We lend guide robots to blind clients and train them to walk with one. We want a wheeled guide assistance robot that our own workshop can build and maintain.

1. The user holds on with one hand and follows the pull. The hand height must adjust from 800 to 950 mm above the floor.
2. It guides at up to 1.2 m/s, on the level and up 1:12 ramps. The hand force reaches 50 N, of which 20 N is level.
3. When the user presses stop, or power fails, it stops from full speed within 0.75 m on level ground. Parked, it stays put on a 1:12 ramp.
4. One charge lasts 8 hours at a mean of 1 m/s and 10 N of level pull. It uses our existing chargers: 29.4 V, 2 A, 5.5 x 2.1 mm plug.
5. Without the handhold it is at most 600 mm long and 600 mm high. It is at most 500 mm wide with every wheel turned its worst way.
6. It weighs at most 18 kg, and one person lifts it by one point that takes 300 N.
7. It survives a stumbling user (200 N down through the handhold), a wall (300 N on the front) and a step met at 0.6 m/s (500 N level on the wheel that meets it first).
8. It senses obstacles from 0.3 to 2 m ahead, glass doors included, and it takes and gives spoken messages.
9. It works on pavements in rain.
10. Our technicians reach battery and electronics with hand tools, without breaking glued joints.
11. We need 50 a year. Parts and bought units should stay under €5,000 a robot, and tooling under €3,000 in all.

## Design

**What the hand does to a small robot**

The hand decides this layout. I budget 14 kg, but the pieces add up nearer 16 kg, so I calculate with 16 kg, or 157 N. I expect about 60% of that on the driven wheels. The limit of 600 mm keeps the wheelbase short: from the drive axle to the trailing front wheels I get 264 mm. The moment that holds the front down is then 0.4 x 157 N x 0.264 m = 16.6 N m.

A handle fixed rigidly to the body fails. At a hand height of 950 mm, 20 N of level pull makes 19 N m and lifts the front. So the handle becomes a pole on a free pivot, 165 mm above the floor and 23 mm ahead of the drive axle. Fore and aft, apart from a return spring, force can only run through the pivot, so nearly along the pole. At its most upright, 24 degrees back, 50 N is 20 N level and 46 N up. That makes 20 x 0.165 + 46 x 0.023 = 4.4 N m, a quarter of what the front can hold.

The price is grip. The upward pull takes 42 N off the driven wheels and the level pull gives 12 N back, so about 65 N of their 94 N remain. With 3 N of rolling drag the tyres need a friction of about 0.35 on the level and 0.55 on the ramp. For the same level pull, a pole that leans further back asks less. The wet ramp must be tested.

**Wheels**

Two driven wheels at the rear steer by their difference in speed, and two sprung casters carry the front. A single caster would be cheaper. At the centre of mass, though, the support would reach only 85 mm to each side, against 134 mm with casters 248 mm apart. A caster sweeps 97 mm round its swivel, so the width at worst is 2 x (124 + 97) = 442 mm.

On the ramp the wheels push 13 N of slope, 20 N of pull and 3 N of drag: 36 x 0.0825 / 2 = 1.5 N m each. A gearless hub motor rated at 3 N m, with 8 N m at peak, covers this without a gearbox and fits in a 165 mm honeycomb tyre. Its 175 rpm gives 1.5 m/s.

Each driven wheel runs on a 6801 and a 6002 bearing on a hollow stainless axle, clamped from the inner side. If the rear's weight and a stumble's 183 N all land on one wheel, that is about 280 N at 45 mm from the clamp. The stress at the axle's flat is about 46 MPa, a quarter of the steel's yield.

A brake that needs power to hold fails item 3, so springs close the brakes and current opens them. Two of 1.3 N m hold 2.6 / 0.0825 = 32 N at the tyres, against 13 N on the ramp. The robot therefore does not roll freely when switched off; it is carried.

**The step at 0.6 m/s**

The 500 N act at the caster's axle, 115 mm below the lower swivel bearing: 57.5 N m. In a 12 mm stem that is 339 MPa. Ordinary stainless bar would bend, so the stem is turned from quenched and tempered 42CrMo4, which yields at about 750 MPa. Two 6001 bearings 34 mm apart share the blow, and the lower one sees about 2.2 kN, close to its static rating of 2.36 kN.

The chassis is 3 mm 5052 sheet. At its height the moment is 61 N m. Beside the motor driver's window only some 74 mm of it would carry that, at about 550 MPa, far beyond its yield. An 8 mm arm under the sheet therefore takes the blow from each swivel back to the chassis's step. With only 12 mm left beside the battery strap's screw, it would yield at about 25 N m, and by then the sheet's full width bears only some 24 N m more. So the arm is wide behind the swivel too: at least 33 mm is left beside any screw, which alone yields at about 68 N m.

The forks and rims are printed in ASA. Each fork holds two springs of 2.7 N/mm, preloaded by 7 mm. That makes 38 N a caster against about 31 N of standing load, so the front stands on its stops and gives only over bumps, by up to 12 mm.

**Chassis, shell and cost**

One laser-cut sheet with three bends carries everything. It is high in front, over the casters, and low behind, where axle blocks and pole pivot want to be. Posts carry an electronics deck and a bridge above it. The carry handle is bolted through to that bridge, so the shell takes no lifting load. The centre of mass lies between its two bolts.

A moulded shell would use up the tooling money many times over. At 50 a year I print it in tough resin, in seven segments that a workshop printer can hold, then glue, fill and paint them as one. The other made parts need no moulds either; most are laser cut, turned, milled or printed. Stators, magnet rings, brakes, driver, computer and sensors are bought.

The bumper is a printed hoop on a 10 x 6 mm aluminium arc screwed to the chassis. It is rigid: a tilt and knock sensor on the control board notices a collision, the bumper does not.

**Pole**

A 28 mm tube slides 250 mm in a 32 mm tube, and a cam lever clamps it at any height. A dog point in a groove stops it from turning or coming out. With the pole upright, the hand is at 774 to 1,002 mm. A torsion spring of 2.2 to 4.4 N m stands the pole up when it is let go, and a 3 mm cellular strip in the shell's slot takes the blow.

**Seeing, power and leads**

A sensor mast would see more but breaks the 600 mm limit and raises the mass. I use a dome lidar on the head, tilted 15 degrees forward, a planar lidar, a depth camera and two ultrasonic sensors. The last are there for glass, which light passes through.

Glued in, a dead ultrasonic sensor, speaker, microphone or head lamp could only be broken out. So a nut draws each ultrasonic sensor onto its gasket, a screwed ring holds each speaker on a foam gasket, two screws hold the head lamp, and the microphone sits in a rubber sleeve, from which it can be pushed out.

The 29.4 V charger settles a pack with seven cells in series. 20 Ah at 25.2 V is 504 Wh. With 450 Wh used and a mean of 56 W it lasts 8.0 hours.

Motor leads leave through the hollow axles and pass the battery on its right, so the battery slides out to the left. A coiled cord runs inside the pole. The shell's leads form one loom with a loop in the nose, so the shell can be lifted while plugged in.

**Assembly**

Casters, wheel units and pole foot go on the chassis first, then driver, deck, bridge and battery. The bumper follows, then the glued shell with its sensors and pod, screwed from below, and the belly pan. Handle bolts, lidar cage and upper pole come last. Service reverses the last steps.

**Check against the brief**

1. Hand height: met, 774 to 1,002 mm upright for the 800 to 950 asked. At 950 mm the pole can lean back only to about 31 degrees.
2. Speed and pull: met for the motors, at 1.5 m/s for the 1.2 asked and 1.5 of 3 N m. Tyre grip on a wet ramp is to be tested; if the tyres slip, they need a softer tread or more of the weight.
3. Stopping: 1.2² / (2 x 32 / 16) = 0.36 m plus the brakes' delay, to be tested. Parking on the ramp: met, 32 N against 13 N.
4. Run time: 8.0 hours on paper, with no margin, to be tested. The bought units' ratings alone take 35 of the 38 W I allow for electronics. Converter losses, driver, lamps and sound must still be summed, and the pack enlarged if they need more than the rest. At a steady 20 N and 1.2 m/s I expect 6 hours. Charger: met, though at 2 A a full charge takes about 10 hours.
5. Size: met, about 530 of 600 mm long, 525 of 600 high and 442 of 500 wide at worst.
6. Mass: met by estimate, 16 of 18 kg. The handle's 300 N is to be tested.
7. Stumble and wall: to be tested. Step: missed as drawn, to be tested once mended. I doubt the collar's hold, the printed forks and the sheet behind the arms most. Still to be calculated are the collar's grip on the tube once its plastic has crept, and the forks' stress round the stem's head. From the arms' ends over the chassis's step to the axle blocks the sheet is alone with the 61 N m. Only 180 mm wide there, less 9 mm for the rear posts' screws, it yields at about 50 N m. Before release it must be stiffened over that length; how to do that round two bends and between the parts screwed on there has to be worked out.
8. Sensing and speech: the equipment is there; range and glass are to be tested.
9. Rain: seals, drip loops and drains are there; to be tested. The speakers' gaskets aren't squeezed as drawn: 1 mm of foam lies in a gap of 1 mm. Before release they must be 1.5 mm thick.
10. Access: met for the battery, the driver, the boards on the deck, the camera, both lidars, the speakers and the head lamp, which come out by screws, for the ultrasonic sensors with their nuts and for the microphone in its sleeve. Missed for the small boards in the motors, which are bonded in. For these I ask the buyer whether swapping a whole wheel unit will do.
11. Cost: not costed, so neither limit is shown to be kept. Parts and bought units must be priced at 50 a year against €5,000 a robot, and jigs against €3,000 in all. The printed shell, laser-cut chassis and bought stators and magnet rings serve it.

Two weaknesses remain. With the pole drawn out and lying at 80 degrees, less than 2 kg on the grip tips the robot. Before release the tail's edge must be cut lower, so that the pole sinks until its grip rests on the floor; the new angle and return spring have to be worked out. Sideways the pivot is stiff: at 950 mm, about 157 x 0.134 / 0.95 = 22 N on the grip tips the robot. The pole's foot therefore needs a second joint that gives sideways, still to be designed. None of the changes I ask for before release is in the model yet: it still has the unstiffened sheet, the thin speaker gaskets, the higher tail edge and the pole's single hinge.

design.py (build123d, millimetres) builds the pieces and their assembly, and ends with product, the parts list, where each made piece names the folder of its shop programs. Part 1 of 4:

FILE: design.py
"""Wheeled guide robot for blind people: two hub motors, two sprung casters, a sculpted shell, a lidar pod and a telescopic pole."""
import math
from functools import cache

from build123d import *


SIDES = (-1, 1)  # left, right
UP = (Align.CENTER, Align.CENTER, Align.MIN)
DOWN = (Align.CENTER, Align.CENTER, Align.MAX)
CLEAR = {3: 3.4, 4: 4.5, 5: 5.5, 6: 6.6}  # clearance holes
CLINCH_HOLE = {3: 4.2, 4: 5.4, 5: 6.4, 6: 8.7}
PILOT, INSERT_HOLE = 2.3, 5.1  # for 2.9 mm tapping screws and glued M4 inserts
TIGHT = 0.005  # a bearing's interference, on the radius

# Body skin: a control net of profiles from the nose round one side to the tail, each from below the hem up to the crown (x, half width, z)
NET = [
    [(-441, 0, 110), (-441, 0, 130), (-441, 0, 150), (-441, 0, 168), (-441, 0, 180), (-441, 0, 195), (-441, 0, 212), (-435, 0, 215), (-366, 0, 212), (-368, 0, 238), (-366, 0, 298), (-322, 0, 312), (-325, 0, 356), (-326, 0, 377), (-311, 0, 382), (-290, 0, 381)],
    [(-437, 48, 110), (-437, 48, 130), (-437, 48, 150), (-437, 48, 168), (-437, 48, 180), (-437, 48, 195), (-437, 48, 212), (-431, 47, 215), (-366, 40, 212), (-368, 40, 238), (-366, 38, 298), (-322, 30, 312), (-325, 28, 356), (-326, 26, 377), (-311, 22, 382), (-290, 18, 381)],
    [(-421, 92, 110), (-421, 92, 130), (-421, 92, 150), (-421, 92, 168), (-421, 92, 180), (-421, 92, 195), (-421, 92, 212), (-415, 89, 215), (-367, 78, 212), (-369, 86, 238), (-365, 80, 298), (-322, 60, 312), (-324, 54, 356), (-324, 49, 377), (-309, 42, 382), (-287, 34, 381)],
    [(-395, 130, 110), (-395, 130, 130), (-395, 130, 150), (-395, 130, 168), (-396, 131, 180), (-396, 131, 196), (-396, 131, 216), (-391, 126, 219), (-372, 112, 216), (-364, 113, 250), (-346, 94, 292), (-315, 82, 320), (-315, 73, 356), (-312, 65, 377), (-298, 54, 381), (-279, 43, 380)],
    [(-358, 159, 110), (-358, 159, 130), (-358, 159, 150), (-358, 159, 168), (-360, 162, 184), (-361, 165, 202), (-361, 165, 224), (-358, 158, 228), (-351, 141, 225), (-343, 134, 259), (-316, 100, 283), (-296, 97, 324), (-294, 90, 354), (-290, 78, 376), (-281, 60, 380), (-266, 47, 380)],
    [(-305, 168, 110), (-305, 168, 130), (-305, 168, 150), (-305, 168, 170), (-305, 171, 186), (-305, 177, 206), (-305, 176, 230), (-304, 167, 235), (-302, 148, 235), (-297, 130, 256), (-280, 104, 282), (-268, 103, 324), (-266, 98, 352), (-262, 84, 375), (-256, 62, 379), (-246, 48, 379)],
    [(-245, 154, 110), (-245, 154, 130), (-245, 154, 150), (-245, 154, 172), (-245, 157, 188), (-245, 165, 206), (-245, 163, 227), (-246, 153, 233), (-247, 136, 236), (-245, 118, 252), (-238, 107, 282), (-232, 106, 320), (-230, 102, 350), (-228, 86, 373), (-226, 63, 377), (-222, 48, 377)],
    [(-190, 136, 110), (-190, 136, 130), (-190, 136, 150), (-190, 136, 174), (-190, 138, 188), (-190, 147, 204), (-190, 145, 222), (-190, 138, 231), (-190, 128, 240), (-190, 118, 256), (-190, 111, 284), (-190, 109, 318), (-190, 104, 347), (-190, 87, 371), (-190, 63, 375), (-190, 48, 375)],
    [(-145, 124, 110), (-145, 124, 130), (-145, 124, 155), (-145, 124, 180), (-145, 126, 191), (-145, 134, 201), (-145, 135, 218), (-145, 132, 232), (-145, 128, 246), (-145, 124, 263), (-145, 119, 287), (-145, 114, 316), (-145, 106, 344), (-145, 87, 367), (-145, 63, 372), (-145, 48, 372)],
    [(-112, 120, 110), (-112, 120, 140), (-112, 120, 170), (-112, 120, 188), (-112, 121, 193), (-112, 131, 199), (-112, 133, 212), (-112, 133, 230), (-112, 131, 247), (-112, 128, 266), (-112, 123, 289), (-112, 116, 315), (-112, 106, 341), (-112, 86, 364), (-112, 62, 370), (-112, 47, 370)],
    [(-98, 150, 110), (-93, 150, 154), (-82, 124, 178), (-78, 119, 192), (-78, 120, 196), (-79, 129, 202), (-80, 131, 214), (-81, 132, 231), (-82, 131, 249), (-82, 128, 268), (-82, 123, 290), (-82, 116, 313), (-82, 105, 338), (-82, 84, 360), (-83, 60, 366), (-86, 45, 369)],
    [(-50, 152, 110), (-50, 152, 176), (-45, 129, 194), (-42, 119, 206), (-43, 119, 210), (-45, 126, 215), (-48, 128, 226), (-50, 128, 241), (-52, 127, 256), (-53, 125, 272), (-54, 120, 291), (-54, 113, 311), (-54, 102, 334), (-55, 81, 355), (-58, 56, 363), (-66, 41, 368)],
    [(-8, 148, 110), (-8, 148, 192), (-8, 133, 212), (-12, 120, 238), (-13, 118, 243), (-15, 122, 248), (-18, 122, 256), (-21, 121, 265), (-23, 120, 274), (-25, 118, 284), (-26, 114, 296), (-27, 108, 311), (-27, 98, 330), (-29, 76, 349), (-37, 50, 360), (-54, 35, 367)],
    [(42, 146, 110), (36, 146, 178), (27, 130, 208), (18, 117, 244), (14, 114, 258), (12, 113, 265), (10, 112, 272), (8, 111, 279), (6, 110, 286), (4, 108, 294), (3, 105, 303), (2, 100, 315), (0, 91, 329), (-5, 68, 345), (-21, 43, 358), (-46, 28, 366)],
    [(104, 152, 110), (72, 142, 156), (57, 122, 200), (49, 109, 238), (44, 103, 254), (42, 101, 262), (41, 100, 270), (39, 98, 278), (38, 96, 286), (36, 94, 294), (34, 91, 303), (31, 86, 314), (25, 77, 327), (14, 55, 342), (-11, 33, 356), (-42, 21, 366)],
    [(88, 96, 110), (74, 92, 155), (68, 84, 200), (64, 77, 236), (62, 74, 252), (61, 73, 260), (60, 72, 268), (59, 70, 276), (57, 68, 284), (55, 66, 292), (53, 63, 301), (49, 59, 312), (41, 52, 325), (24, 38, 342), (-6, 22, 356), (-40, 14, 366)],
    [(76, 46, 110), (73, 45, 155), (70, 42, 200), (68, 39, 236), (67, 37, 252), (66, 36, 260), (65, 36, 268), (64, 35, 276), (62, 34, 284), (60, 33, 292), (58, 31, 301), (54, 29, 312), (46, 26, 325), (28, 19, 342), (-4, 11, 356), (-39, 7, 366)],
    [(76, 0, 110), (73, 0, 155), (70, 0, 200), (68, 0, 236), (67, 0, 252), (66, 0, 260), (65, 0, 268), (64, 0, 276), (62, 0, 284), (60, 0, 292), (58, 0, 301), (54, 0, 312), (46, 0, 325), (28, 0, 342), (-4, 0, 356), (-39, 0, 366)]]
WALL = 2.3
CROWN_AT, CROWN_FALL = (-270, 0, 381), 4  # the flat of the back, falling to the rear
SADDLE_LIFT = [1, 1, 1, 1, 1.5, 5, 8, 8, 7, 6, 5, 4, 2.5, 1.5, 1, 1, 1, 1]  # how far the saddle stands proud, at each profile
# The saddle's edge with the hanging ear: (x, z) at the top of its bevel, and the bevel's width
SADDLE_EDGE = [(-312, 368, 2), (-280, 364, 4), (-254, 354, 9), (-237, 338, 11), (-230, 318, 12), (-222, 298, 14), (-201, 290, 17), (-179, 297, 15), (-170, 315, 13),
               (-160, 338, 12), (-135, 348, 11), (-100, 347, 9), (-62, 336, 7), (-22, 310, 5), (4, 270, 4), (24, 222, 2), (40, 180, 2)]
HEM = [(-450, 173), (-402, 173), (-380, 178), (-354, 182), (-320, 185), (-240, 188), (-186, 189), (-148, 187), (-131, 181), (-124, 163), (-108, 152), (-80, 150), (0, 140), (110, 128)]
FACE_AT, FACE_LEAN = (-381, 0, 215), 9
MUZZLE = [(0, 78), (40, 78), (68, 76), (81, 63), (86, 35), (81, 9), (68, -2), (53, -4), (37, 1), (24, 10), (0, 12)]  # half outline on the face
EYE_Y, EYE_UP, EYE_D, EYE_CONE, EYE_DEEP = 53, 31.5, 36, 50, 6
EYE_NUT = (30, 4)  # on the sensor's M25 thread: across flats, high
SLOT_LOW, SLOT_HIGH, SLOT_BACK, SLOT_BEVEL = 300, 323, -286, 4
FLOOR_BEVEL, FLOOR_STEP = [SLOT_BEVEL, 3.6, 3.2, 2.6, 1, -8], 12  # its width along the slot's floor, at each step forward: it runs out into the cheek
CAMERA_X, CAMERA_Z, CAMERA_W, CAMERA_H, CAMERA_DEEP = -341, 355, 115, 31, 28
BROW_ROWS = [(0, 63, 63, -20.5, 20.5, 20, 20), (24, 77, 63, -33, 25, 7, 17), (44, 85, 64, -36, 24, 7, 17)]  # depth, half widths, heights and radii below and above
EAR_X, EAR_Z, EAR_Y, EAR_D = -199, 320, 115, 44
ARCH_R, ARCH_BAND, ARCH_Y, ARCH_TOE, WELL_Y = 90, 11, 146, 5, 108
HOOP_X, HOOP_R, HOOP_THICK, HOOP_LOW, HOOP_HIGH = -240, 200, 22, 173, 214
GRIP_ANGLE, SEAM_ANGLE, CHIN_X = 27.5, 35, -366
AXLE_Z = 82.5
CROWN = Plane(CROWN_AT, x_dir=(math.cos(math.radians(CROWN_FALL)), 0, -math.sin(math.radians(CROWN_FALL))), z_dir=(math.sin(math.radians(CROWN_FALL)), 0, math.cos(math.radians(CROWN_FALL))))
FACE = Plane(FACE_AT, x_dir=(0, -1, 0), z_dir=(-math.cos(math.radians(FACE_LEAN)), 0, math.sin(math.radians(FACE_LEAN))))
BROW = Plane((CAMERA_X, 0, CAMERA_Z), x_dir=(0, -1, 0), z_dir=(-1, 0, 0))

# Shell, inside
# The shell is printed in seven segments of tough resin. They meet on flanges and dowels, are glued while screwed to a chassis, then filled and painted as one
SPLIT_X, BACK_Z, TAIL_SEAM, SPINE = -156, 347, (2, 58), (60, 340)  # the joints; the back's spine reaches down round its posts (width, z)
# Where the rump is flat, the back lies in a rebate of the haunches, so that neither ends in a feather edge: the foot of its rim in plan, how far that rim widens for each 1 up, and the room for glue round it
BACK_RIM, BACK_FLARE, BACK_PLAY = [(-260, 160), (-140, 116), (-95, 100.5), (-65, 92), (-30, 76), (-12, 64.5), (TAIL_SEAM[0], 51.5)], 0.5, 0.2
BACK_OPENING = [(-260, 90), (-200, 92), (-140, 91), (-95, 85), (-50, 69), (-20, 51), (TAIL_SEAM[0], 36)]  # the square inner edge of that joint's flange
FACE_SEAM, FACE_SEAM_X, FACE_SEAM_Z = [(97, 150), (97, 255), (124, 282), (124, 400)], -238, 349
FACE_LAY = Location((0, 0, 0), (0, -FACE_LEAN, 0))  # as the face stands in the printer
SPLIT_SCREWS, SPLIT_FLANGE, SPLIT_BOSS = [(114, 226), (109, 284)], 5, 12  # (y, z) in the middle joint's flange, its thickness, and the length of their bosses
SPLIT_OPENING = [(104, 150, 0), (104, 290, 60), (88, 330, 30), (60, 342, 4), (60, 357, 4)]  # that flange's inner edge (y, z, radius), which meets the back's joint squarely
SEAM_FLANGE, SEAM_SCALE, SEAM_CENTRE = 3, 0.965, (-160, 0, 250)  # the other flanges: thickness, and their inner edge as a smaller copy of the room, about 4 deep
DOWEL, DOWELS = (3, 10), [((62, TAIL_SEAM[1], 205), "y"), ((47, TAIL_SEAM[1], 295), "y"), ((SPLIT_X, 113, 254), "x"), ((-222, 92.5, BACK_Z), "z"), ((-110, 90, BACK_Z), "z"), ((-246, 99.5, 300), "x"), ((-234.5, 50, 370.5), "x")]
DOWEL_PAD, PAD_AT = (24, 16, 16), (-243, 103, 299)  # it ties the boss of the cheek's dowel into the wall, clear of the lamp board's way in
DECK_Z, LOW_DECK_Z, PLATE, ARM_T = 190, 133, 3, 8  # undersides of the stepped chassis, its sheet, and the casters' arms under it
SHELL_BOSSES, SHELL_HOLE = [(-352, 70, DECK_Z), (-182, 119, DECK_Z), (-112, 109.5, DECK_Z), (46, 70, LOW_DECK_Z)], 6  # the chassis's holes give each screw 1 of play all round
HOOD_CLIP = (-276, 0, 373)  # seat of the clip that holds the shell's leads
BRIDGE_Z = 342
POD_BOLTS, POD_INSERT_Z, POD_CABLE_X = [(-252, 13), (-222, 13)], 366, -185
POD_SEAL, POD_LEADS = (22, 371, 390), [(4, -4, 4), (3, 4, 4), (3, -4, -4), (3, 4, -4)]  # the rubber plug round the pod's leads: diameter, from, to; its holes (d, x, y)
TENON_X, HANDLE_BOLT_X = -144, -8  # both ends of the carry handle are bolted through to the bridge
HANDLE_SLEEVE = (8, 6.4, 51.5)  # outside, bore, length; it stands on the clinch nut and takes the bolt's preload
HANDLE_SEAT = BRIDGE_Z + 0.9 + HANDLE_SLEEVE[2]
SCANNER_X, SCANNER_D, SCANNER_SEAT, SCANNER_HOLES = -317, 50, 289, 46
SCANNER_GLAND, GLAND_LEAD = (SCANNER_D + 3.1, 2.7), (1.3, 20)  # for a 2 mm O-ring round the planar lidar: diameter, depth; its lead-in: length, angle
LEDGE, LEDGE_Z = [(-280, 96), (-320, 89), (-338, 78), (-338, 115), (-280, 115)], 290  # it backs the bevel of the slot's floor: plan, underside
LAMP_Y, LAMP_SEAT, LAMP_HOLES, LAMP_Z = 59, -274, 62, (SLOT_LOW + SLOT_HIGH) / 2
DIFFUSER, CHIN_ARCH = (182, 17, 2), (116, 205)
CAMERA_HOLES, CAMERA_SUNK = 45, 1
EAR_LEAN, EAR_SUNK, GRILLE_THICK, SPEAKER_D, SPEAKER_SEAT = 8, 2, 2, 40, 9
SPEAKER_GASKET, SPEAKER_HOLES = (39.8, 36.2, 1), 50  # outside, bore, thickness; the screws of the ring that holds each speaker
EAR_TAB = ((0, -23.5), 7, 2.2)  # under the grille: middle, diameter, hole
TAIL_SLOT, TAIL_PANEL, TAIL_PANEL_TOP = 38, 96, 184  # the pole's slot and the switch panel's opening
POLE_PIVOT, POLE_LEAN, POLE_SWING = (-23, 0, 165), 24, 56
PIVOT = (23, 12)  # the pivot lies behind the tubes, which pass it: (x, z) in the pole
POLE = Location(POLE_PIVOT, (0, POLE_LEAN, 0)) * Location((-PIVOT[0], 0, -PIVOT[1]))
EARS = [Plane((EAR_X, s * EAR_Y, EAR_Z), x_dir=(-s, 0, 0), z_dir=(0, s * math.cos(math.radians(EAR_LEAN)), math.sin(math.radians(EAR_LEAN)))) for s in SIDES]
EYES = [Plane(FACE.from_local_coords((s * EYE_Y, EYE_UP, 0)), FACE.x_dir, FACE.z_dir) for s in SIDES]
CORE_R, CORE_W, CORE_T, CORE_END = 189, 10, 6, 50  # aluminium core of the bumper
# Belly pan
BELLY = [(-215, 189.5, 0), (-215, 183, 0), (-145, 158, 80), (-105, 135, 80), (-36, 103, 30), (34, 103, 30), (66, 116, 0), (66, 132.5, 0), (40, 132.5, 0), (40, 150, 0), (-70, 150, 0), (-92, 189.5, 0)]
BELLY_Y, LEG_IN, LEG_R, PAN_WALL = 104, 55, 33, 2
PAN_SCREWS = [(-175, 88, DECK_Z - ARM_T), (28, 36, LOW_DECK_Z)]
PAN_FLOOR, ARM_NOTCH = BELLY[4][1], (-205, 62)  # under the casters' arms the pan ends square: at this x, over this width
DRAINS, DRAIN_D = [(0, 80), (0, 42), (-22, 20), (22, 20)], 6  # in the floors of the legs and of the pan

# Bumper
STUD_ROWS, STUD_COLUMNS, STUD_HIGH = 5, 25, 2.2
BUMPER_SCREWS, CORE_BOLTS = [0, 20, (GRIP_ANGLE + SEAM_ANGLE) / 2], [45, 49.5]  # angles from straight ahead
# Pod: corners (x, z, radius) of its cheeks, at their roots and on their flat sides, and of the sunk panel
POD_ROOT = [(-284, 384, 6), (-295, 395, 8), (-294, 452, 5), (-199, 498, 2), (-150, 472, 30), (-113, 438, 8), (-131, 375, 6)]
POD_SIDE = [(-274, 386, 5), (-284, 396, 7), (-283, 432, 9), (-192, 482, 14), (-152, 465, 28), (-120, 436, 9), (-138, 378, 6)]
PANEL_RIM = [(-273, 394, 7), (-274, 429, 6), (-191, 473, 16), (-131, 435, 10), (-145, 387, 7)]
PANEL_FLOOR = [(-265, 400, 5), (-266, 425, 4), (-191, 462, 15), (-148, 432, 7), (-158, 395, 5)]
POD_ROOT_Y, POD_Y, PANEL_Y, PANEL_T, POD_WALL = 48, 72, 65, 2, 2
POD_CHEEK = [(0, 0), (0.25, 0.1), (0.6, 0.46), (1, 1)]  # it rolls off the roof: the shares of its width and of its fall
POD_LAY = Location((0, 0, 0), (0, -CROWN_FALL, 0))  # with its plinth level
POD_SEAM, POD_SEAM_Y, POD_SEAM_Z = (0.9, 0.5), 42.5, 395  # the seams on its front: width and depth, places
PANEL_RIBS = [(-252, 7, 21), (-237, 8, 28), (-219, 10, 36), (-200, 12, 39)]  # x, width, height
RIB_Z, RIB_LEAN, RIB_PROUD = 401, 17, 3
POD_FRONT, WINDOW_Z, WINDOW = -294, 405, (56, 11, 2)
LIDAR_TILT, LIDAR_W, LIDAR_H, DOME_R, LIDAR_HOLES = 15, 80, 38, 30.5, 50
LIDAR = Location((-243.5, 0, 434.5), (0, -LIDAR_TILT, 0))
WEDGE_Z, WEDGE_X, WEDGE_Y, WEDGE_SLOTS, WEDGE_SLOT, POD_BOLT_Z = 410, (-275, -211), 32, (-24, 0, 24), (6, 5), 416
WEDGE_POCKETS = [((-239, 0), (48, 39)), ((-243, 0), (34, 78))]  # middle, size; the second is open at both sides
RING_OD, RING_H, RING_Z, HOOP_WIRE, HOOP_LEG, CAGE_R = 78, 11, 3, 3, 7, 35.5
RING = [(DOME_R + 0.3, 0), (RING_OD / 2 - 1.5, 0), (RING_OD / 2, 1.5), (RING_OD / 2, RING_H - 0.6), (RING_OD / 2 - 0.6, RING_H), (DOME_R + 0.3, RING_H)]
MICROPHONE = Location((-180, 0, 487.6), (0, 28, 0))  # in the pod's roof, facing the user
MICROPHONE_SLEEVE = (9.3, 5.8, 5)  # rubber: outside, bore, length
RING_SET = [-20, 20]  # set screws
# Carry handle: sections (x, z, lean, height, width) from the pod to the foot
HANDLE = [(-62, 411, 0, 15, 30), (-48, 411, 0, 15, 30), (-34, 411, 0, 15, 30), (-20, 410, 18, 16, 30), (-7, 402, 55, 20, 30), (-3, 387, 84, 25, 30),
          (-3, 374, 96, 30, 32), (-5, 363, 105, 50, 41), (-6, 355, 110, 78, 54), (-9, 345, 111, 92, 64)]
HANDLE_FOOT, HANDLE_HEEL = (-41, 21, 44, 14), 350  # its edge is blunt all round: front, back, width, corner radius; its lowest point
TENON_END, TENON_Z, TENON_TOP = TENON_X - 10, HANDLE[0][1] - HANDLE[0][3] / 2, HANDLE[0][1] + HANDLE[0][3] / 2

# Drive wheel: its z is the axle and points outward, with 0 in the middle of the tyre; all that is inside it
WHEEL_Y, TYRE_R, TYRE_HALF, TYRE_HOLES, TYRE_HOLE_R, TYRE_HOLE_D = 141, 82.5, 29, 30, 60.5, 5
TYRE_STRETCH = 1  # on the radius; the drive tyre then holds 20 N m
RIM_R, HUB_OUT, HUB_IN, CAN_R, STATOR_R, STATOR_BORE = 46, 27, -27, 43, 38.3, 21
COVER_SCREW_R, COVER_SCREWS, CAP_SCREW_R, CAP_SCREWS, CAP_HIGH, COVER_T = 49.5, 6, 14.5, 3, 12, 3
HUB_BOSS = (18, HUB_OUT + 1.6)  # it centres the cap, and with it the encoder's magnet: radius, top
HUB_OUTSIDE = [(47, HUB_OUT), (47.5, HUB_OUT - 0.5), (47.5, 24), (RIM_R, 21), (RIM_R, -19), (53.5, -19), (54, -19.5), (54, HUB_IN)]
HUB_FACE = [(HUB_BOSS[0] - 0.4, HUB_BOSS[1]), (HUB_BOSS[0], HUB_BOSS[1] - 0.4), (HUB_BOSS[0], HUB_OUT)]
HUB_INSIDE = [(CAN_R + 0.5, HUB_IN), (CAN_R, HUB_IN + 1), (CAN_R, 16), (11, 16), (11, 20.5), (10.5 - TIGHT, 21), (10.5 - TIGHT, 26.2), (9.5, 26.2), (9.5, HUB_BOSS[1])]  # with 0.2 of end float
BRAKE_BOSS, SEAL_Z = (32, 29, -36), -31.5  # the cover's boss drives the brake's disc: diameter, across its flats, end
COVER_OUTSIDE = [(19.5, -17), (20, -17.5), (20, -22.5), (42.4, -22.5), (42.95, -23.2), (42.95, HUB_IN), (54, HUB_IN), (54, -29.5), (53.5, -30), (BRAKE_BOSS[0] / 2, -30), (BRAKE_BOSS[0] / 2, BRAKE_BOSS[2] + 0.5), (BRAKE_BOSS[0] / 2 - 0.5, BRAKE_BOSS[2])]
COVER_INSIDE = [(12.4, BRAKE_BOSS[2]), (12.4, SEAL_Z - 0.5), (12 - TIGHT, SEAL_Z), (12 - TIGHT, -26.5), (14, -26.5), (14, -26), (16 - TIGHT, -26), (16 - TIGHT, -17.5), (16.5, -17)]
COVER_GROOVE = (41.8, -26.2, 2)  # O-ring: root radius, z, width
HUB_RECESS, COVER_RECESS = (19, 39.5, 16, 24.5), (20.5, 39.5, -28, -22.5)  # radii, from and to z
CAP_OUTSIDE = [(20.5, CAP_HIGH), (22.5, CAP_HIGH - 1), (24, CAP_HIGH - 3.5), (25.5, 4), (27, 1.5), (30, 0.5), (30, 0)]
CAP_INSIDE = [(HUB_BOSS[0] + 0.02, 0), (HUB_BOSS[0] + 0.02, 1.5), (11.55, 1.5), (11.55, 2.3), (10.3, 2.3), (10.3, 6), (3.05, 6), (3.05, 8.5)]  # seats of the hub's boss, the O-ring and the magnet
CAP_Z = HUB_BOSS[1] - CAP_INSIDE[1][1]
CAP_THREAD = 8  # blind, so that no hole passes the O-ring
BLOCK_W, BLOCK_Y, CLAMP_T, BLOCK_HOLES, BLOCK_WALL = 44, (72, 96), 10, (30, 13), 5
BLOCK_POCKET = [(-18, 11.5), (18, 11.5), (18, 26), (0, 44), (-18, 26)]
AXLE_END, AXLE_FLAT_TO = BLOCK_Y[0] - WHEEL_Y, BLOCK_Y[1] - WHEEL_Y  # the flat's shoulder stops on the clamp
AXLE_D, AXLE_BORE, AXLE_FLAT, AXLE_PORT, PORT_D, TIP_SEAT = 15, 8, 6.3, -12, 7, (6, 7)
AXLE = [(5.5, 26.5), (6 + TIGHT, 26), (6 + TIGHT, 21), (7.2, 21), (7.2, 10), (8 + 4 * TIGHT, 8.5), (8 + 4 * TIGHT, -7), (9.5, -7), (9.5, -17),
        (AXLE_D / 2 + TIGHT, -17), (AXLE_D / 2 + TIGHT, -26), (AXLE_D / 2, -26.5), (AXLE_D / 2, AXLE_END + 0.7), (AXLE_D / 2 - 0.7, AXLE_END)]
CARRIER = [(8.5, -7), (8, -6.5), (8, 7.5), (8.5, 8), (STATOR_BORE - 0.5, 8), (STATOR_BORE + 2 * TIGHT, 7.5), (STATOR_BORE + 2 * TIGHT, -7)]
KNURL = 0.3  # the carrier's seat on the axle and the stator's on the carrier are knurled
CARRIER_HOLES = (6, 14.5, 7)  # count, radius, diameter
STACK, COILS, SLOTS, MAGNETS = (-12, 14), (-18, 20), 27, 30
HALL_R, HALL_HALF, BOARD_T, ENCODER_D = (24, 38), 50, 1.6, 16
HALL_PEGS = (28, 3 * 360 / SLOTS, 3.15)  # on the winding's end cap, three teeth either side of the middle sensor: radius, angle, diameter
CUP_OUTSIDE = [(TIP_SEAT[0] / 2 - 0.4, -5), (TIP_SEAT[0] / 2 + 2 * TIGHT, -4.5), (TIP_SEAT[0] / 2 + 2 * TIGHT, 0), (9, 0), (9, 3)]  # it centres the encoder on the axle, and is pulled out to open the motor
CUP_INSIDE = [(ENCODER_D / 2 + 0.03, 3), (ENCODER_D / 2 + 0.03, 2), (7, 2), (7, 1), (2, 1), (2, -5)]
# Each brake is shut by its springs and opened by current: 2 x 1.3 N m hold 32 N at the tyres (a 1:12 ramp asks 13), and stop it from 1.5 m/s in 0.55 m
BRAKE_D, BRAKE_LONG, BRAKE_DISC, BRAKE_HOLES = 56, 14, (48, -35.5, -32.5), [(20, -11), (20, 11)]  # the disc: diameter, from, to; the screws: over the axle, and across
WHEELS = [Location((0, s * WHEEL_Y, AXLE_Z), (-90 * s, 0, 0)) * Location((0, 0, 0), (0, 0, 90 * s)) for s in SIDES]  # each wheel's x points down
# Caster: its origin is on the floor under the swivel, and the wheel trails along +x
SWIVEL, SWIVEL_TURN, TRAIL = (-292, 124), {-1: -12, 1: -44}, 28
CASTER_R, CASTER_HALF, CASTER_RIM_R, CASTER_HUB, SPOKES, SPRING_TRAVEL = 69, 15, 49, 15, 10, 12
RIM_SEAT, RIM_BEAD = (21.96, 7), (5, 2)  # for a 608 bearing; half width and height
FORK_IN, FORK_OUT, TOWER_OUT, TOWER_Y, TOWER_BORE, FORK_CROWN, FORK_TOP = 18, 27, 39, 28.5, 15.5, 155, 176
FORK_SIDE = [(-55, FORK_TOP, 0), (12, 60, 14), (TRAIL + 17, 46, 18), (TRAIL + 17, FORK_TOP, 0)]
CROWN_POCKETS = [((-29, 0), (19, 38)), ((29, 0), (20, 36))]  # middle, size
GUSSET_POCKET, FORK_NOSE = [(-29, 142), (3, 142), (8, 95), (3, 86)], 18
TOWER_WINDOWS = [(82, 92, 13), (96, 109, 40), (114, 127, 13)]  # from, to, width
SEAT_BOLT_Z, SEAT_Z, SEAT_TOP, SLIDER_HALF, SLEEVE_D = 145, 132, 154, 10, 10
CASTER_SPRING = dict(wire=1.4, outer=14, active_coils=7, free_length=60)
SOCKET_Z, SOCKET_TOP, SOCKET_FLANGE, SOCKET_HOLE_R, SOCKET_D = 180, 222, 5, 24, 36
# An arm under the chassis takes a kerb's blow from each socket back to the step
ARM_PLAN, ARM_SCREW = [(-323, 93, 30), (-323, 155, 30), (-272, 155, 30), (-228, 114, 60), (-108, 95, 4), (-108, 60, 4), (-185, 60, 8), (-198, 75, 8), (-254, 75, 12), (-276, 93, 20)], (-214, 95)
STEM_HEAD = (31, 27, FORK_CROWN + 3)  # diameter, across its flats, top
STEM = [*[(r, SOCKET_TOP + z) for r, z in ((4, 17), (5, 16), (5, 4), (4, 3), (4, 0.5), (5.5, 0.5), (6, 0))], (6, STEM_HEAD[2]), (STEM_HEAD[0] / 2, STEM_HEAD[2]), (STEM_HEAD[0] / 2, FORK_CROWN)]
CROWN_SLEEVE = [(7.7, SOCKET_Z), (8, SOCKET_Z - 0.3), (8, FORK_TOP + 2), (STEM_HEAD[0] / 2, FORK_TOP + 2), (STEM_HEAD[0] / 2, FORK_TOP), (10, FORK_TOP), (10, STEM_HEAD[2] + 0.5), (9.5, STEM_HEAD[2])]  # it takes the nut's preload past the fork
STEM_BORE = 12.1
SOCKET_OUTSIDE = [(SOCKET_D / 2 - 0.5, SOCKET_TOP), (SOCKET_D / 2, SOCKET_TOP - 0.5), *[(r, DECK_Z + PLATE + z) for r, z in ((SOCKET_D / 2, SOCKET_FLANGE), (30, SOCKET_FLANGE), (30, 0), (SOCKET_D / 2, 0))],
                  (SOCKET_D / 2, SOCKET_Z + 0.5), (SOCKET_D / 2 - 0.5, SOCKET_Z)]
SOCKET_INSIDE = [(14.5, SOCKET_Z), (14 - TIGHT, SOCKET_Z + 0.5), (14 - TIGHT, SOCKET_Z + 8), (12.5, SOCKET_Z + 8), (12.5, SOCKET_TOP - 8), (14 - TIGHT, SOCKET_TOP - 8), (14 - TIGHT, SOCKET_TOP - 0.5), (14.5, SOCKET_TOP)]
BUSHES = {"stem ring": (16, STEM_BORE, 4), "stem spacer": (16, STEM_BORE, SOCKET_TOP - SOCKET_Z - 16), "wheel spacer": (12, 8.2, 2 * CASTER_HUB - 14),
          "axle sleeve": (SLEEVE_D, 8.1, TOWER_OUT - 1 + 0.3 - CASTER_HUB)}  # outside, bore, length
CASTERS = [Location((SWIVEL[0], s * SWIVEL[1], 0), (0, 0, SWIVEL_TURN[s])) for s in SIDES]

# Pole: its z runs up the tubes. It swings freely, as a guide dog's handle does, so that the hand sets its height and can't tip the robot; let go, a spring stands it up again
LOWER_D, UPPER_D, LOWER_WALL, UPPER_WALL, POLE_TRAVEL = 32, 28, 1, 2, 250
TUBE_FOOT, BUSH_LONG, LOWER_TOP, UPPER_TOP = -10, 8, 314, 630  # drawn right out, 66 of tube stay in tube
UPPER_FOOT = TUBE_FOOT + BUSH_LONG
GUIDE_BUSH = [(11.4, BUSH_LONG + 20), (11.9, BUSH_LONG + 19), (11.9, BUSH_LONG), (14.9, BUSH_LONG), (14.9, 0.6), (14.3, 0)]
GUIDE_PIN = (3, 6, 12)  # diameter, length, height in the upper tube
KEY_AT, KEY_SCREW, DOG, KEYWAY, KEY_NUT_X = 304, (6, 10), (4, 3), (4.1, 1.2), 20.5  # a dog point in the upper tube's groove keeps it from turning and from coming out
KEYWAY_ENDS = (KEY_AT - UPPER_FOOT - POLE_TRAVEL, KEY_AT - UPPER_FOOT + 1)
COLLAR, COLLAR_D, COLLAR_BAND, SLIT = (290, 338), 47, 296, 2.5
COLLAR_LUG, COLLAR_PINCH = (-29, 16, 9), (-23, 294.5)  # the lug that pinches the lower tube: front, width, height; its screw's (x, z)
CLAMP_TURN, JAW, CLAMP_AT, CLAMP_SEAT = 55, (27.5, 11, LOWER_TOP + 2), (21, 323.5), -7.5  # the jaws on the far side: reach, half width, foot; their screw's (x, z) and the y of its head
CAM_R, CAM_THROW, CAM_PAST, LEVER_OPEN, BARREL = 8, 1.2, 10, 90, (8, 14)  # the cam shuts past its dead centre
LEVER_Z, LEVER_T, LEVER_WRAP, LEVER_TIP = (301, 331), 7, 110, 13
CAM_PIVOT = (CLAMP_AT[0], JAW[1] + CAM_R + CAM_THROW * math.cos(math.radians(CAM_PAST)))
CLAMP = Location((0, 0, 0), (0, 0, CLAMP_TURN))
GUIDE_BORE, BUTTON_WALL, PANEL_NUTS = 12, 7, {16: (19, 4), 12: (14, 3)}  # nuts across flats and high
GRIP_FOOT, GRIP_TOP, GRIP_AT, GRIP_D, GRIP_BAR, GRIP_SLEEVE, TRIGGER_AT = 595, 690, 668, 38, (26, 140), (34, 105), 640
GRIP_AXIS = Plane((0, 0, GRIP_AT), x_dir=(0, 1, 0), z_dir=(math.cos(math.radians(POLE_LEAN)), 0, math.sin(math.radians(POLE_LEAN))))
GRIP_SCREW_AT, GRIP_SCREW_SEAT = 606, GRIP_D / 2 - 1
TRIGGER = Plane((GRIP_D / 2 + 1, 0, TRIGGER_AT), x_dir=(0, 1, 0), z_dir=(1, 0, 0))
SOCKET_FRONT, SOCKET_S, SOCKET_HALF, PINCH, PORT = -28, (-16, 41), 19, (-22, 32), 9
PIVOT_BUSH, PIVOT_D = [(4.5, 10.5), (5.03, 10), (5.03, 0), (9, 0), (9, -1.35)], 8  # the bolt's locknut is only run up, so the pole turns freely
CHEEK, CHEEK_IN, CLEVIS, CLEVIS_HOLES = (22, 7, 9), 20.5, (50, 60, 6), (38, 50)  # length, thickness, height over the pivot; the base
# The return spring gives 2.2 N m upright and 4.4 lying, against 1.5 and 3.8 of the long pole's weight and the 16 that would lift the casters
SPRING_WIRE, SPRING_R, SPRING_TURNS, SPRING_PITCH, SPRING_WOUND, SPRING_LEG = 3.5, 15, 7, 3.7, 58, 37
TANG_AT, TANG_LONG, TANG_BEND, ARBOR = 24, 18, 7, (23.5, 8.2, 31.5)  # the tang lies in the socket, above the pivot
TANG_LEG = math.sqrt(TANG_AT ** 2 - SPRING_R ** 2)
SPRING_END = 90 + POLE_LEAN - math.degrees(math.acos(SPRING_R / TANG_AT))
SPRING_LONG = SPRING_PITCH * (SPRING_TURNS + SPRING_END / 360)
SPRING_Y = -CHEEK_IN - CHEEK[1] - 2.5 - SPRING_LONG
BUFFER = (30, 7, 8, 1.8)  # the pole lies down on it: length, width, depth over the tail's edge, middle of its round top
SLOT_BUFFER, SLOT_BUFFER_AT = (17, 120), 187  # the pole springs back against it, in the end of the tail's slot: height, degrees round the tube; its middle along the pole
CORD_D, CORD_COIL, CORD_PLUG = 4, (9, 345, 585, 14), 10  # the coiled cord: radius, from, to, turns
PIVOT_HIGH = POLE_PIVOT[2] - LOW_DECK_Z - PLATE


def polar(r, angle, centre=(0, 0)):
    return centre[0] + r * math.cos(math.radians(angle)), centre[1] + r * math.sin(math.radians(angle))


def both(points):
    """Each (x, y) on the left and on the right."""
    return [(x, s * y) for x, y in points for s in SIDES]


def grid(along, across, centre=(0, 0)):
    return [(centre[0] + a * along / 2, centre[1] + b * across / 2) for a in SIDES for b in SIDES]


def circle_of(count, r, start=0):
    return [polar(r, start + 360 * k / count) for k in range(count)]


BEND_R, STEP_X, STEP_HALF, TAIL_X, TAIL_HALF, TAIL_TOP = 4, -85, 90, 64, 46, 182
UPPER_PLAN = [(-361, 120, 4), (-372, 121, 4), (-384, 126, 4), (-377, 138.5, 10), (-360, 153, 10), (-340, 160, 20), (-285, 161, 30), (-235, 147, 20), (-190, 129, 20), (-150, 116, 20), (-100, 115.5, 4), (-100, STEP_HALF, 5)]
LOWER_PLAN = [(-50, STEP_HALF, 10), (-30, 100, 10), (26, 100, 10), (54, 80, 5), (54, TAIL_HALF, 1.5)]
SWITCH_AT, SWITCH_CUT, JACK_AT, LEAD_HOLE = (-31, 164), (19.2, 12.9), (32, 164), (0, 53, 24)  # switch and socket lie under the shell, beside the pole's slot
FAN_X, FAN, FILTER_T, FAN_HOLES, FAN_GRILLE = -330, (40, 40, 10), 4, 32, (6, 12.5, 9.5)  # the grille's holes: count, radius, diameter
DRIVER_X, DRIVER, DRIVER_HOLES = -246, (97, 150, 31), (80, 136)
BATTERY_X, BATTERY, THIN, THIN_R, STRAP_W, STRAP_Y, TRAY_LIP, PAD = -142, (90, 154, 76), 1.5, 2, 28, 90, 14, (26, 120, 3)
TRAY_PLAY = 0.3
STRAP_HIGH, STRAP_IN, STRAP_FOOT = BATTERY[2] + PAD[2] - 1, BATTERY[1] / 2 + TRAY_PLAY, STRAP_Y + 7
SHELF_Z, SHELF_T, SHELF_X, SHELF_HALF, STANDOFF = 279, 2, (-260, -64), 95, 8
FRONT_POST, REAR_POST, POST_D, POST_THREAD = (-250, 88), (-71, 80), 8, 10  # the rear ones stand on the lower level, and all leads keep to the right: the battery slides out to the left with its strap
LOWER_POSTS, UPPER_POSTS = [FRONT_POST, REAR_POST], [(-252, 36), (REAR_POST[0], 69)]
SHELF_PLAN = [(SHELF_X[0], SHELF_HALF, 5), (-152, SHELF_HALF, 4), (-152, 74, 6), (-92, 74, 6), (-84, 88, 4), (SHELF_X[1], 88, 5)]
BRIDGE_PLAN = [(-260, 43, 5), (-245, 43, 5), (-232, 12, 8), (-212, 12, 8), (-198, 25, 8), (-106, 25, 15), (-79, 56, 15), (-79, 76, 5), (-63, 76, 5), (-52, 24, 15), (HANDLE_BOLT_X + 8, 11, 5)]
LOOM_CLIPS, LOOM_Y, LOOM_BORE, HOOD_BORE, CLIP_WALL = (-196, -106), 92, 8.5, 15, 2.5
DECK_CLIP = (-249, 16, SHELF_Z)
CHASSIS_WINDOWS = [((DRIVER_X, 0), (68, 126)), ((28, 0), (42, 50))]  # middle, size; the plate is whole on both sides of the step, where it carries the blows of casters and wheels
WINDOW_R, EDGE_BREAK = 8, 0.3  # the windows' corners; the chassis's edges are broken by so much where a hand meets them, and drawn square
SHELF_WINDOWS = [((-199, 0), (68, 82)), ((-114, 0), (46, 118)), ((-199, 75), (60, 22)), ((-199, -75), (60, 22))]
BOARD_Z = SHELF_Z + STANDOFF
BOARDS = {"computer": ((-199, 0), (90, 103)), "power": ((-114, 0), (68, 140)), "control": ((-199, 75), (80, 38)), "audio": ((-199, -75), (80, 38))}  # middle, size
PLUGS = {"power": {"battery": (26, -52), "drives": (-27, -52), "switch": (28, -40), "charge": (29, -29), "pole": (29, -15), "left brake": (29, -3), "right brake": (29, 5), "control": (-14, -7),
                   "computer": (-29, 6), "lidar": (-29, 22), "fan": (-29, 34), "audio": (-29, 46)},
         "control": {"power": (21, 14), "can": (4.5, 14), "left eye": (-7, 14), "right eye": (-22, 14), "computer": (22, -14), "pod lamp": (8, -14), "left lamp": (-7, -14), "right lamp": (-22, -14)},
         "audio": {"power": (24, -14), "computer": (20, 14), "microphone": (4, 14), "left speaker": (-22, -14), "right speaker": (-22, 14)}}
BOARD_EDGE, LAMP_BOARD = 4, (70, 16)
FRONT_POST_H, REAR_POST_H, UPPER_POST_H = SHELF_Z - DECK_Z - PLATE, SHELF_Z - LOW_DECK_Z - PLATE, BRIDGE_Z - SHELF_Z - SHELF_T
SOCKET_SCREWS = [(SWIVEL[0] + x, s * SWIVEL[1] + y) for s in SIDES for x, y in circle_of(4, SOCKET_HOLE_R, 45)]
BLOCK_SCREWS = [p for s in SIDES for p in grid(*BLOCK_HOLES, (0, s * sum(BLOCK_Y) / 2))]
CLEVIS_SCREWS, DRIVER_SCREWS, FAN_SCREWS = grid(*CLEVIS_HOLES, POLE_PIVOT[:2]), grid(*DRIVER_HOLES, (DRIVER_X, 0)), grid(FAN_HOLES, FAN_HOLES, (FAN_X, 0))
STRAP_SCREWS = both([(BATTERY_X, STRAP_Y)])
BOARD_SCREWS = {name: grid(w - 2 * BOARD_EDGE, h - 2 * BOARD_EDGE, at) for name, (at, (w, h)) in BOARDS.items()}

# Standard parts
HEADS = {"ISO4762": {3: (5.5, 3, 2.5), 4: (7, 4, 3), 5: (8.5, 5, 4), 6: (10, 6, 5), 8: (13, 8, 6)}, "ISO7380": {3: (5.7, 1.65, 2), 4: (7.6, 2.2, 2.5), 5: (9.5, 2.75, 3), 8: (14, 4.4, 5)}, "ISO10642": {3: (6.72, 1.86, 2)}}  # across, high, key
HEXAGONS = {3: (5.5, 2.4), 6: (10, 3.2)}  # across flats, high
LOCKNUTS = {8: (13, 6.8, 9.2), 10: (16, 8.4, 11.4)}
CLINCH_NUTS = {3: (6.3, 1.5), 4: (7.9, 2), 5: (8.7, 2), 6: (11, 4)}
BEARINGS = {608: (8, 12.5, 22, 7), 6001: (12, 17.1, 28, 8), 6002: (15, 20.4, 32, 9), 6801: (12, 14.9, 21, 5)}  # bore, inner ring, outside, width


def rod(d, start, way, length):
    """A plain cylinder, for a boss or a hole."""
    return Solid.make_cylinder(d / 2, length, Plane(start, z_dir=way))


def rounded_face(corners, radius=0):
    """A polygon of (x, y) or (x, y, corner radius)."""
    with BuildSketch() as face:
        Polygon(*[c[:2] for c in corners], align=None)
        for c in corners:
            if r := c[2] if len(c) > 2 else radius:
                fillet(face.vertices().sort_by_distance((*c[:2], 0))[0], r)
    return face.sketch


def turned(profile):
    """A piece revolved about z from its (radius, z) profile."""
    with BuildPart() as piece:
        with BuildSketch(Plane.XZ):
            Polygon(*profile, align=None)
        revolve(axis=Axis.Z)
    return piece.part


def blend(items, t, before, after):
    """The point at t on the cubic B-spline of these control points."""
    k = min(int(t), len(items) - 2)
    f, (a, b, c, d) = t - k, [before, *items, after][k:k + 4]
    return (a * (1 - f) ** 3 + b * (3 * f ** 3 - 6 * f * f + 4) + c * (-3 * f ** 3 + 3 * f * f + 3 * f + 1) + d * f ** 3) / 6


@cache
def skin_profiles(v):
    """Every profile of the net at the height v; its last two points lie on the flat of the back."""
    out = []
    for profile in NET:
        p = [Vector(*point) for point in profile]
        p[-2:] = [q - Vector(0, 0, CROWN.to_local_coords(q).Z / CROWN.z_dir.Z + SADDLE_LIFT[0]) for q in p[-2:]]
        out.append(blend(p, v, p[0] * 2 - p[1], p[-1] * 2 - p[-2]))
    return out


def skin_point(u, v):
    p = skin_profiles(v)
    return blend(p, u, Vector(p[1].X, -p[1].Y, p[1].Z), Vector(p[-2].X, -p[-2].Y, p[-2].Z))


@cache
def skin(layer):
    """The lofted body: its "flank", the "saddle" that stands proud of it, or the "room" inside the wall."""
    last_u, last_v, sections = len(NET) - 1, len(NET[0]) - 1, []
    for v in [k / 3 for k in range(3 * last_v + 1)]:
        points = []
        for u in [k / 2 for k in range(2 * last_u + 1)]:
            normal = (skin_point(u, min(v + 0.2, last_v)) - skin_point(u, max(v - 0.2, 0))).cross(skin_point(min(u + 0.1, last_u), v) - skin_point(max(u - 0.1, 0), v)).normalized()
            lift = SADDLE_LIFT[0] + (blend(SADDLE_LIFT, u, 1, 1) - SADDLE_LIFT[0]) * math.sin(math.pi / 2 * min(max(last_v - 1 - v, 0) / 2.5, 1)) ** 2
            if v == last_v:
                normal = CROWN.z_dir
            p = skin_point(u, v) + normal * {"flank": 0, "saddle": lift, "room": -WALL}[layer]
            points.append(Vector(p.X, p.Y if 0 < u < last_u else 0, p.Z if v else NET[0][0][2] - {"flank": 0, "saddle": 2, "room": 4}[layer]))
        ends = [points[1].Y, points[-2].Y]
        sections.append(Wire([Edge.make_spline([Vector(p.X, s * p.Y, p.Z) for p in points], [(0, s * ends[0], 0), (0, -s * ends[1], 0)], parameters=list(range(len(points))), scale=False) for s in SIDES]))
    return Solid.make_loft(sections)


def saddle_cutter():
    """All that lies above and behind the saddle's bevelled edge."""
    rails = [[], []]
    for k, (x, z, bevel) in enumerate(SADDLE_EDGE):
        a, b = SADDLE_EDGE[max(k - 1, 0)], SADDLE_EDGE[min(k + 1, len(SADDLE_EDGE) - 1)]
        foot = Vector(x, 0, z) + Vector(b[1] - a[1], 0, a[0] - b[0]).normalized() * bevel
        top, foot = [max((hit[0] for hit in skin(layer).find_intersection_points(Axis(p, (0, 1, 0)))), key=lambda q: q.Y) for layer, p in (("saddle", Vector(x, 0, z)), ("flank", foot))]
        run = (top - foot).normalized() * 2.5
        rails[0].append(foot - run)
        rails[1].append(top + run)
    wires = []
    for side, rail, y in ((-1, 1, 190), (-1, 1, None), (-1, 0, None), (1, 0, None), (1, 1, None), (1, 1, 190)):
        p = [Vector(q.X, side * (y or q.Y), q.Z) for q in rails[rail]]
        corners = [p[-1], Vector(75, p[-1].Y, 90), Vector(130, p[-1].Y, 90), Vector(130, p[-1].Y, 400), Vector(p[0].X - 6, p[0].Y, 400), p[0]]
        wires.append(Wire([Edge.make_spline(p, parameters=list(range(len(p)))), *(Edge.make_line(a, b) for a, b in zip(corners, corners[1:]))]))
    return Solid.make_loft(wires, ruled=True)


def muzzle_outline(grow, depth):
    half = [Vector(*p) for p in MUZZLE]
    ring = half + [Vector(-p.X, p.Y) for p in half[-2:0:-1]]
    grown = [p + (ring[k - 1] - ring[(k + 1) % len(ring)]).cross(Vector(0, 0, 1)).normalized() * grow for k, p in enumerate(ring)]
    return Wire([Edge.make_spline([FACE.offset(-depth).from_local_coords(p) for p in grown], periodic=True, parameters=list(range(len(ring) + 1)))])


def hoop_window(grow=0.0):
    """The gap between chin and bumper, and the room of the bumper's own pieces."""
    with BuildPart() as window:
        with BuildSketch(Plane.XY.offset(90)) as plan:
            with Locations((HOOP_X, 0)):
                Circle(HOOP_R - HOOP_THICK + grow)
            with Locations((CHIN_X + grow, 0)):
                Rectangle(400, 400, align=(Align.MIN, Align.CENTER), mode=Mode.SUBTRACT)
            fillet(plan.vertices().group_by(Axis.X)[-1], 7 + grow)
            reach = [polar(r, 180 + s * (SEAM_ANGLE + grow / 3.3), (HOOP_X, 0)) for s, r in ((-1, 170), (-1, 300), (1, 300), (1, 170))]
            Polygon(*reach, align=None)
        extrude(amount=190 + grow)
    return window.part


def wheel_wells(grow=0.0):
    return [Solid.make_cylinder(ARCH_R + grow, 90, Plane((0, s * (WELL_Y - grow), AXLE_Z), z_dir=(0, s, 0))) for s in SIDES]


def scanner_slot(grow=0.0):
    return Solid.make_box(120, 300, SLOT_HIGH - SLOT_LOW + 2 * grow, Plane((SLOT_BACK + grow - 120, -150, SLOT_LOW - grow)))


def slot_bevels():
    """Cutters for the bevel along the slot's floor and up its two ends."""
    xs, cutters = [SLOT_BACK - FLOOR_STEP * k for k in range(len(FLOOR_BEVEL))], []
    edge = [max(hit[0].Y for hit in skin("flank").find_intersection_points(Axis((x, 0, SLOT_LOW), (0, 1, 0)))) for x in xs]
    for s in SIDES:
        wires = [Wire.make_polygon([(x, s * (y + dy), SLOT_LOW + dz) for dy, dz in ((-b - 1, 1), (13 - b, -13), (13 - b, 1))]) for x, y, b in zip(xs, edge, FLOOR_BEVEL)]
        y = edge[0] - 1
        end = [(SLOT_BACK - 1, s * (y - SLOT_BEVEL - 1)), (SLOT_BACK + SLOT_BEVEL + 8, s * (y + 8)), (SLOT_BACK - 1, s * (y + 8))]
        cutters += [Solid.make_loft(wires), Solid.make_loft([Wire.make_polygon([(a, b - s * dy, z) for a, b in end]) for z, dy in ((SLOT_LOW - 7, -7.3), (SLOT_LOW + 0.2, 0), (SLOT_HIGH, 1.5), (SLOT_HIGH + 6, -6))], ruled=True)]
    return cutters

@cache
def body_outside():
    with BuildPart() as body:
        add(skin("saddle"))
        add(saddle_cutter(), mode=Mode.INTERSECT)
        add(skin("flank"))
        add(hoop_window(), mode=Mode.SUBTRACT)
        add(Solid.make_loft([muzzle_outline(*size) for size in ((0, 0), (4.5, 4), (8, 12), (8, 28))]))
        for depth, below, above, low, high, r_low, r_high in BROW_ROWS:
            with BuildSketch(BROW.offset(-depth)):
                add(rounded_face([(-below, low, r_low), (below, low, r_low), (above, high, r_high), (-above, high, r_high)]))
        loft(ruled=True)
        arches = [Plane((0, s * ARCH_Y, AXLE_Z), x_dir=(*polar(1, -s * ARCH_TOE), 0), z_dir=(*polar(1, s * (90 - ARCH_TOE)), 0)) for s in SIDES]
        add([a.location * turned([(0, 0), (ARCH_R + ARCH_BAND, 0), (ARCH_R + ARCH_BAND + 3, -8), (ARCH_R + ARCH_BAND, -30), (0, -30)]) for a in arches])  # flat band over each tyre
        add([rod(2 * ARCH_R + 70, a.offset(0.05).origin, a.z_dir, 30) for a in arches], mode=Mode.SUBTRACT)
        add([*wheel_wells(), scanner_slot(), *slot_bevels()], mode=Mode.SUBTRACT)
        with BuildSketch(Plane.XZ):
            with BuildLine():
                Line(*HEM[:2])
                Spline(*HEM[1:-2])
                Polyline(*HEM[-3:], (HEM[-1][0] + 30, HEM[-1][1]), (HEM[-1][0] + 30, -40), (HEM[0][0], -40), HEM[0])
            make_face()
        extrude(amount=200, both=True, mode=Mode.SUBTRACT)
    return body.part


def pole_slot():
    with BuildPart() as slot:
        with BuildSketch(Plane(POLE).offset(40)):
            with Locations((90, 0)):
                SlotCenterToCenter(180, TAIL_SLOT)
        extrude(amount=260)
        with Locations((90, 0, TAIL_PANEL_TOP)):
            Box(100, TAIL_PANEL, 100, align=DOWN)
    return slot.part


def curved_plan(half, play=0.0):
    """The face between a curve through these (x, y) and its mirror image."""
    sides = [Edge.make_spline([Vector(x, s * (y + play)) for x, y in half]) for s in SIDES]
    return Face(Wire([*sides, *[Edge.make_line(sides[0] @ t, sides[1] @ t) for t in (0, 1)]]))


def back_zone(play=0.0):
    """The room of the back, with its spine."""
    with BuildPart() as back:
        for rise in (0, 70):
            with BuildSketch(Plane.XY.offset(BACK_Z + rise)):
                add(curved_plan(BACK_RIM, play + rise * BACK_FLARE))
        loft(ruled=True)
        with Locations((TAIL_SEAM[0], 0, SPINE[1])):
            Box(TAIL_SEAM[0] - BACK_RIM[0][0], SPINE[0], 70, align=(Align.MAX, Align.CENTER, Align.MIN))
    return back.part


@cache
def segment_zones(grow=0):
    """The rooms of the face and the tail."""
    with BuildPart() as face:
        with BuildSketch(Plane.YZ.offset(-420)):
            Polygon(*FACE_SEAM, *[(-y, z) for y, z in FACE_SEAM[::-1]], align=None)
            if grow:
                offset(amount=grow, kind=Kind.INTERSECTION)
        extrude(amount=220)
        split(bisect_by=Plane((FACE_SEAM_X + grow, 0, FACE_SEAM_Z), z_dir=FACE.z_dir))
    return face.part, Solid.make_box(100, 2 * (TAIL_SEAM[1] + grow), 300, Plane((TAIL_SEAM[0] - grow, -TAIL_SEAM[1] - grow, 100)))


def seam_flanges():
    """A band on both sides of each joint: from the wall to a smaller copy of the room, or under the back to its opening."""
    (face, tail), (core, tail_core) = segment_zones(SEAM_FLANGE), segment_zones(-SEAM_FLANGE)
    with BuildPart() as level:
        with BuildSketch(Plane.XY.offset(BACK_Z)):
            add(curved_plan(BACK_RIM, 20))
            add(curved_plan(BACK_OPENING), mode=Mode.SUBTRACT)
        extrude(amount=SEAM_FLANGE, both=True)
        add(core, mode=Mode.SUBTRACT)
    with BuildPart() as free:
        add(scale(skin("room"), SEAM_SCALE, about=SEAM_CENTRE, mode=Mode.PRIVATE))
        add(hoop_window(WALL + 4), mode=Mode.SUBTRACT)
    with BuildPart() as flanges:
        add([face - core, tail - tail_core])
        with Locations((-420, 0, DECK_Z + 8), (0, 0, LOW_DECK_Z + 12)):  # they end above the chassis
            Box(400, 400, 120, align=DOWN, mode=Mode.SUBTRACT)
        add(free.part, mode=Mode.SUBTRACT)
        add(level.part)
    return flanges.part


def dowel_places():
    ways = {"x": Vector(1, 0, 0), "y": Vector(0, 1, 0), "z": Vector(0, 0, 1)}
    return [Plane((x, s * y, z), z_dir=ways[way]).offset(-DOWEL[1] / 2).location for (x, y, z), way in DOWELS for s in SIDES]


@cache
def body_room():
    """The room in the shell, less every boss, seat and flange that stands in it."""
    with BuildPart() as seats:
        with BuildSketch(BROW.offset(10)):
            SlotOverall(CAMERA_W + 6, CAMERA_H + 6)
        extrude(amount=-(10 + CAMERA_SUNK + CAMERA_DEEP + 3))
        with Locations((SCANNER_X - 4, 0, SCANNER_SEAT)):
            Box(70, 60, SLOT_LOW - SCANNER_SEAT - 1, align=UP)
        with Locations((LAMP_SEAT - 6, 0, LAMP_Z)):
            Box(12, 230, 22)
        with Locations(HOOD_CLIP):
            Box(22, 14, 12, align=UP)
        with BuildSketch(Plane.XY.offset(LEDGE_Z)):
            Polygon(*LEDGE, align=None)
            mirror(about=Plane.XZ)
        extrude(amount=SLOT_LOW - 1 - LEDGE_Z, dir=(0, 0, 1))
        with Locations(*[(PAD_AT[0], s * PAD_AT[1], PAD_AT[2]) for s in SIDES]):
            Box(*DOWEL_PAD)
    with BuildPart() as ribs:
        with BuildSketch(Plane.YZ.offset(SPLIT_X)):  # flange of the joint
            with Locations((0, DECK_Z + 8)):
                Rectangle(320, 220, align=(Align.CENTER, Align.MIN))
            add(rounded_face([*SPLIT_OPENING, *[(-y, z, r) for y, z, r in SPLIT_OPENING[::-1]]]), mode=Mode.SUBTRACT)
        extrude(amount=SPLIT_FLANGE, both=True)
        with BuildSketch(Plane.XZ):  # cheeks of the pole's slot
            Polygon((3, 336), (30, 318), (46, 270), (50, TAIL_PANEL_TOP + 4), (110, TAIL_PANEL_TOP + 4), (110, 390), (3, 390), align=None)
        extrude(amount=TAIL_SLOT / 2 + WALL, both=True)
        for x, y, z in SHELL_BOSSES:
            for s in SIDES:
                with BuildSketch(Plane.XY.offset(z + PLATE)):
                    with Locations(Location((x, s * y), 180 if x < -300 else 0 if x > 0 else 90 * s)):
                        with Locations((20, 0)):
                            SlotCenterToCenter(40, 13)
                extrude(amount=13)
    posts = [rod(12, (x, y, POD_INSERT_Z), (0, 0, 1), 30) for x, y in both(POD_BOLTS)] + [rod(d, (x, 0, BRIDGE_Z + PLATE), (0, 0, 1), 40) for d, x in ((12, TENON_X), (16, HANDLE_BOLT_X))]
    posts += [rod(8, (SPLIT_X, s * y, z), (-1, 0, 0), SPLIT_BOSS) for y, z in SPLIT_SCREWS for s in SIDES] + [place * rod(10, (0, 0, -2), (0, 0, 1), DOWEL[1] + 4) for place in dowel_places()]
    cups = [eye.location * turned([(0, 0), (EYE_CONE / 2 + 2.5, 0), (EYE_D / 2 + 3, -EYE_DEEP - 2), (EYE_D / 2 + 3, -13), (0, -13)]) for eye in EYES] + [rod(EAR_D + 6, ear.origin, -ear.z_dir, SPEAKER_SEAT + 4) for ear in EARS]
    cups += [ear.location * rod(9, (k * SPEAKER_HOLES / 2, 0, 0), (0, 0, -1), SPEAKER_SEAT + 4) for ear in EARS for k in SIDES]
    with BuildPart() as room:
        add(skin("room"))
        add(hoop_window(WALL), mode=Mode.SUBTRACT)
        add(Solid.make_loft([muzzle_outline(*size) for size in ((-1, 3.5), (1, 36))], ruled=True))
        add([scanner_slot(WALL + 1), *wheel_wells(WALL)], mode=Mode.SUBTRACT)
        add(seam_flanges(), mode=Mode.SUBTRACT)
        add([seats.part, ribs.part, *posts, *cups], mode=Mode.SUBTRACT)
    return room.part
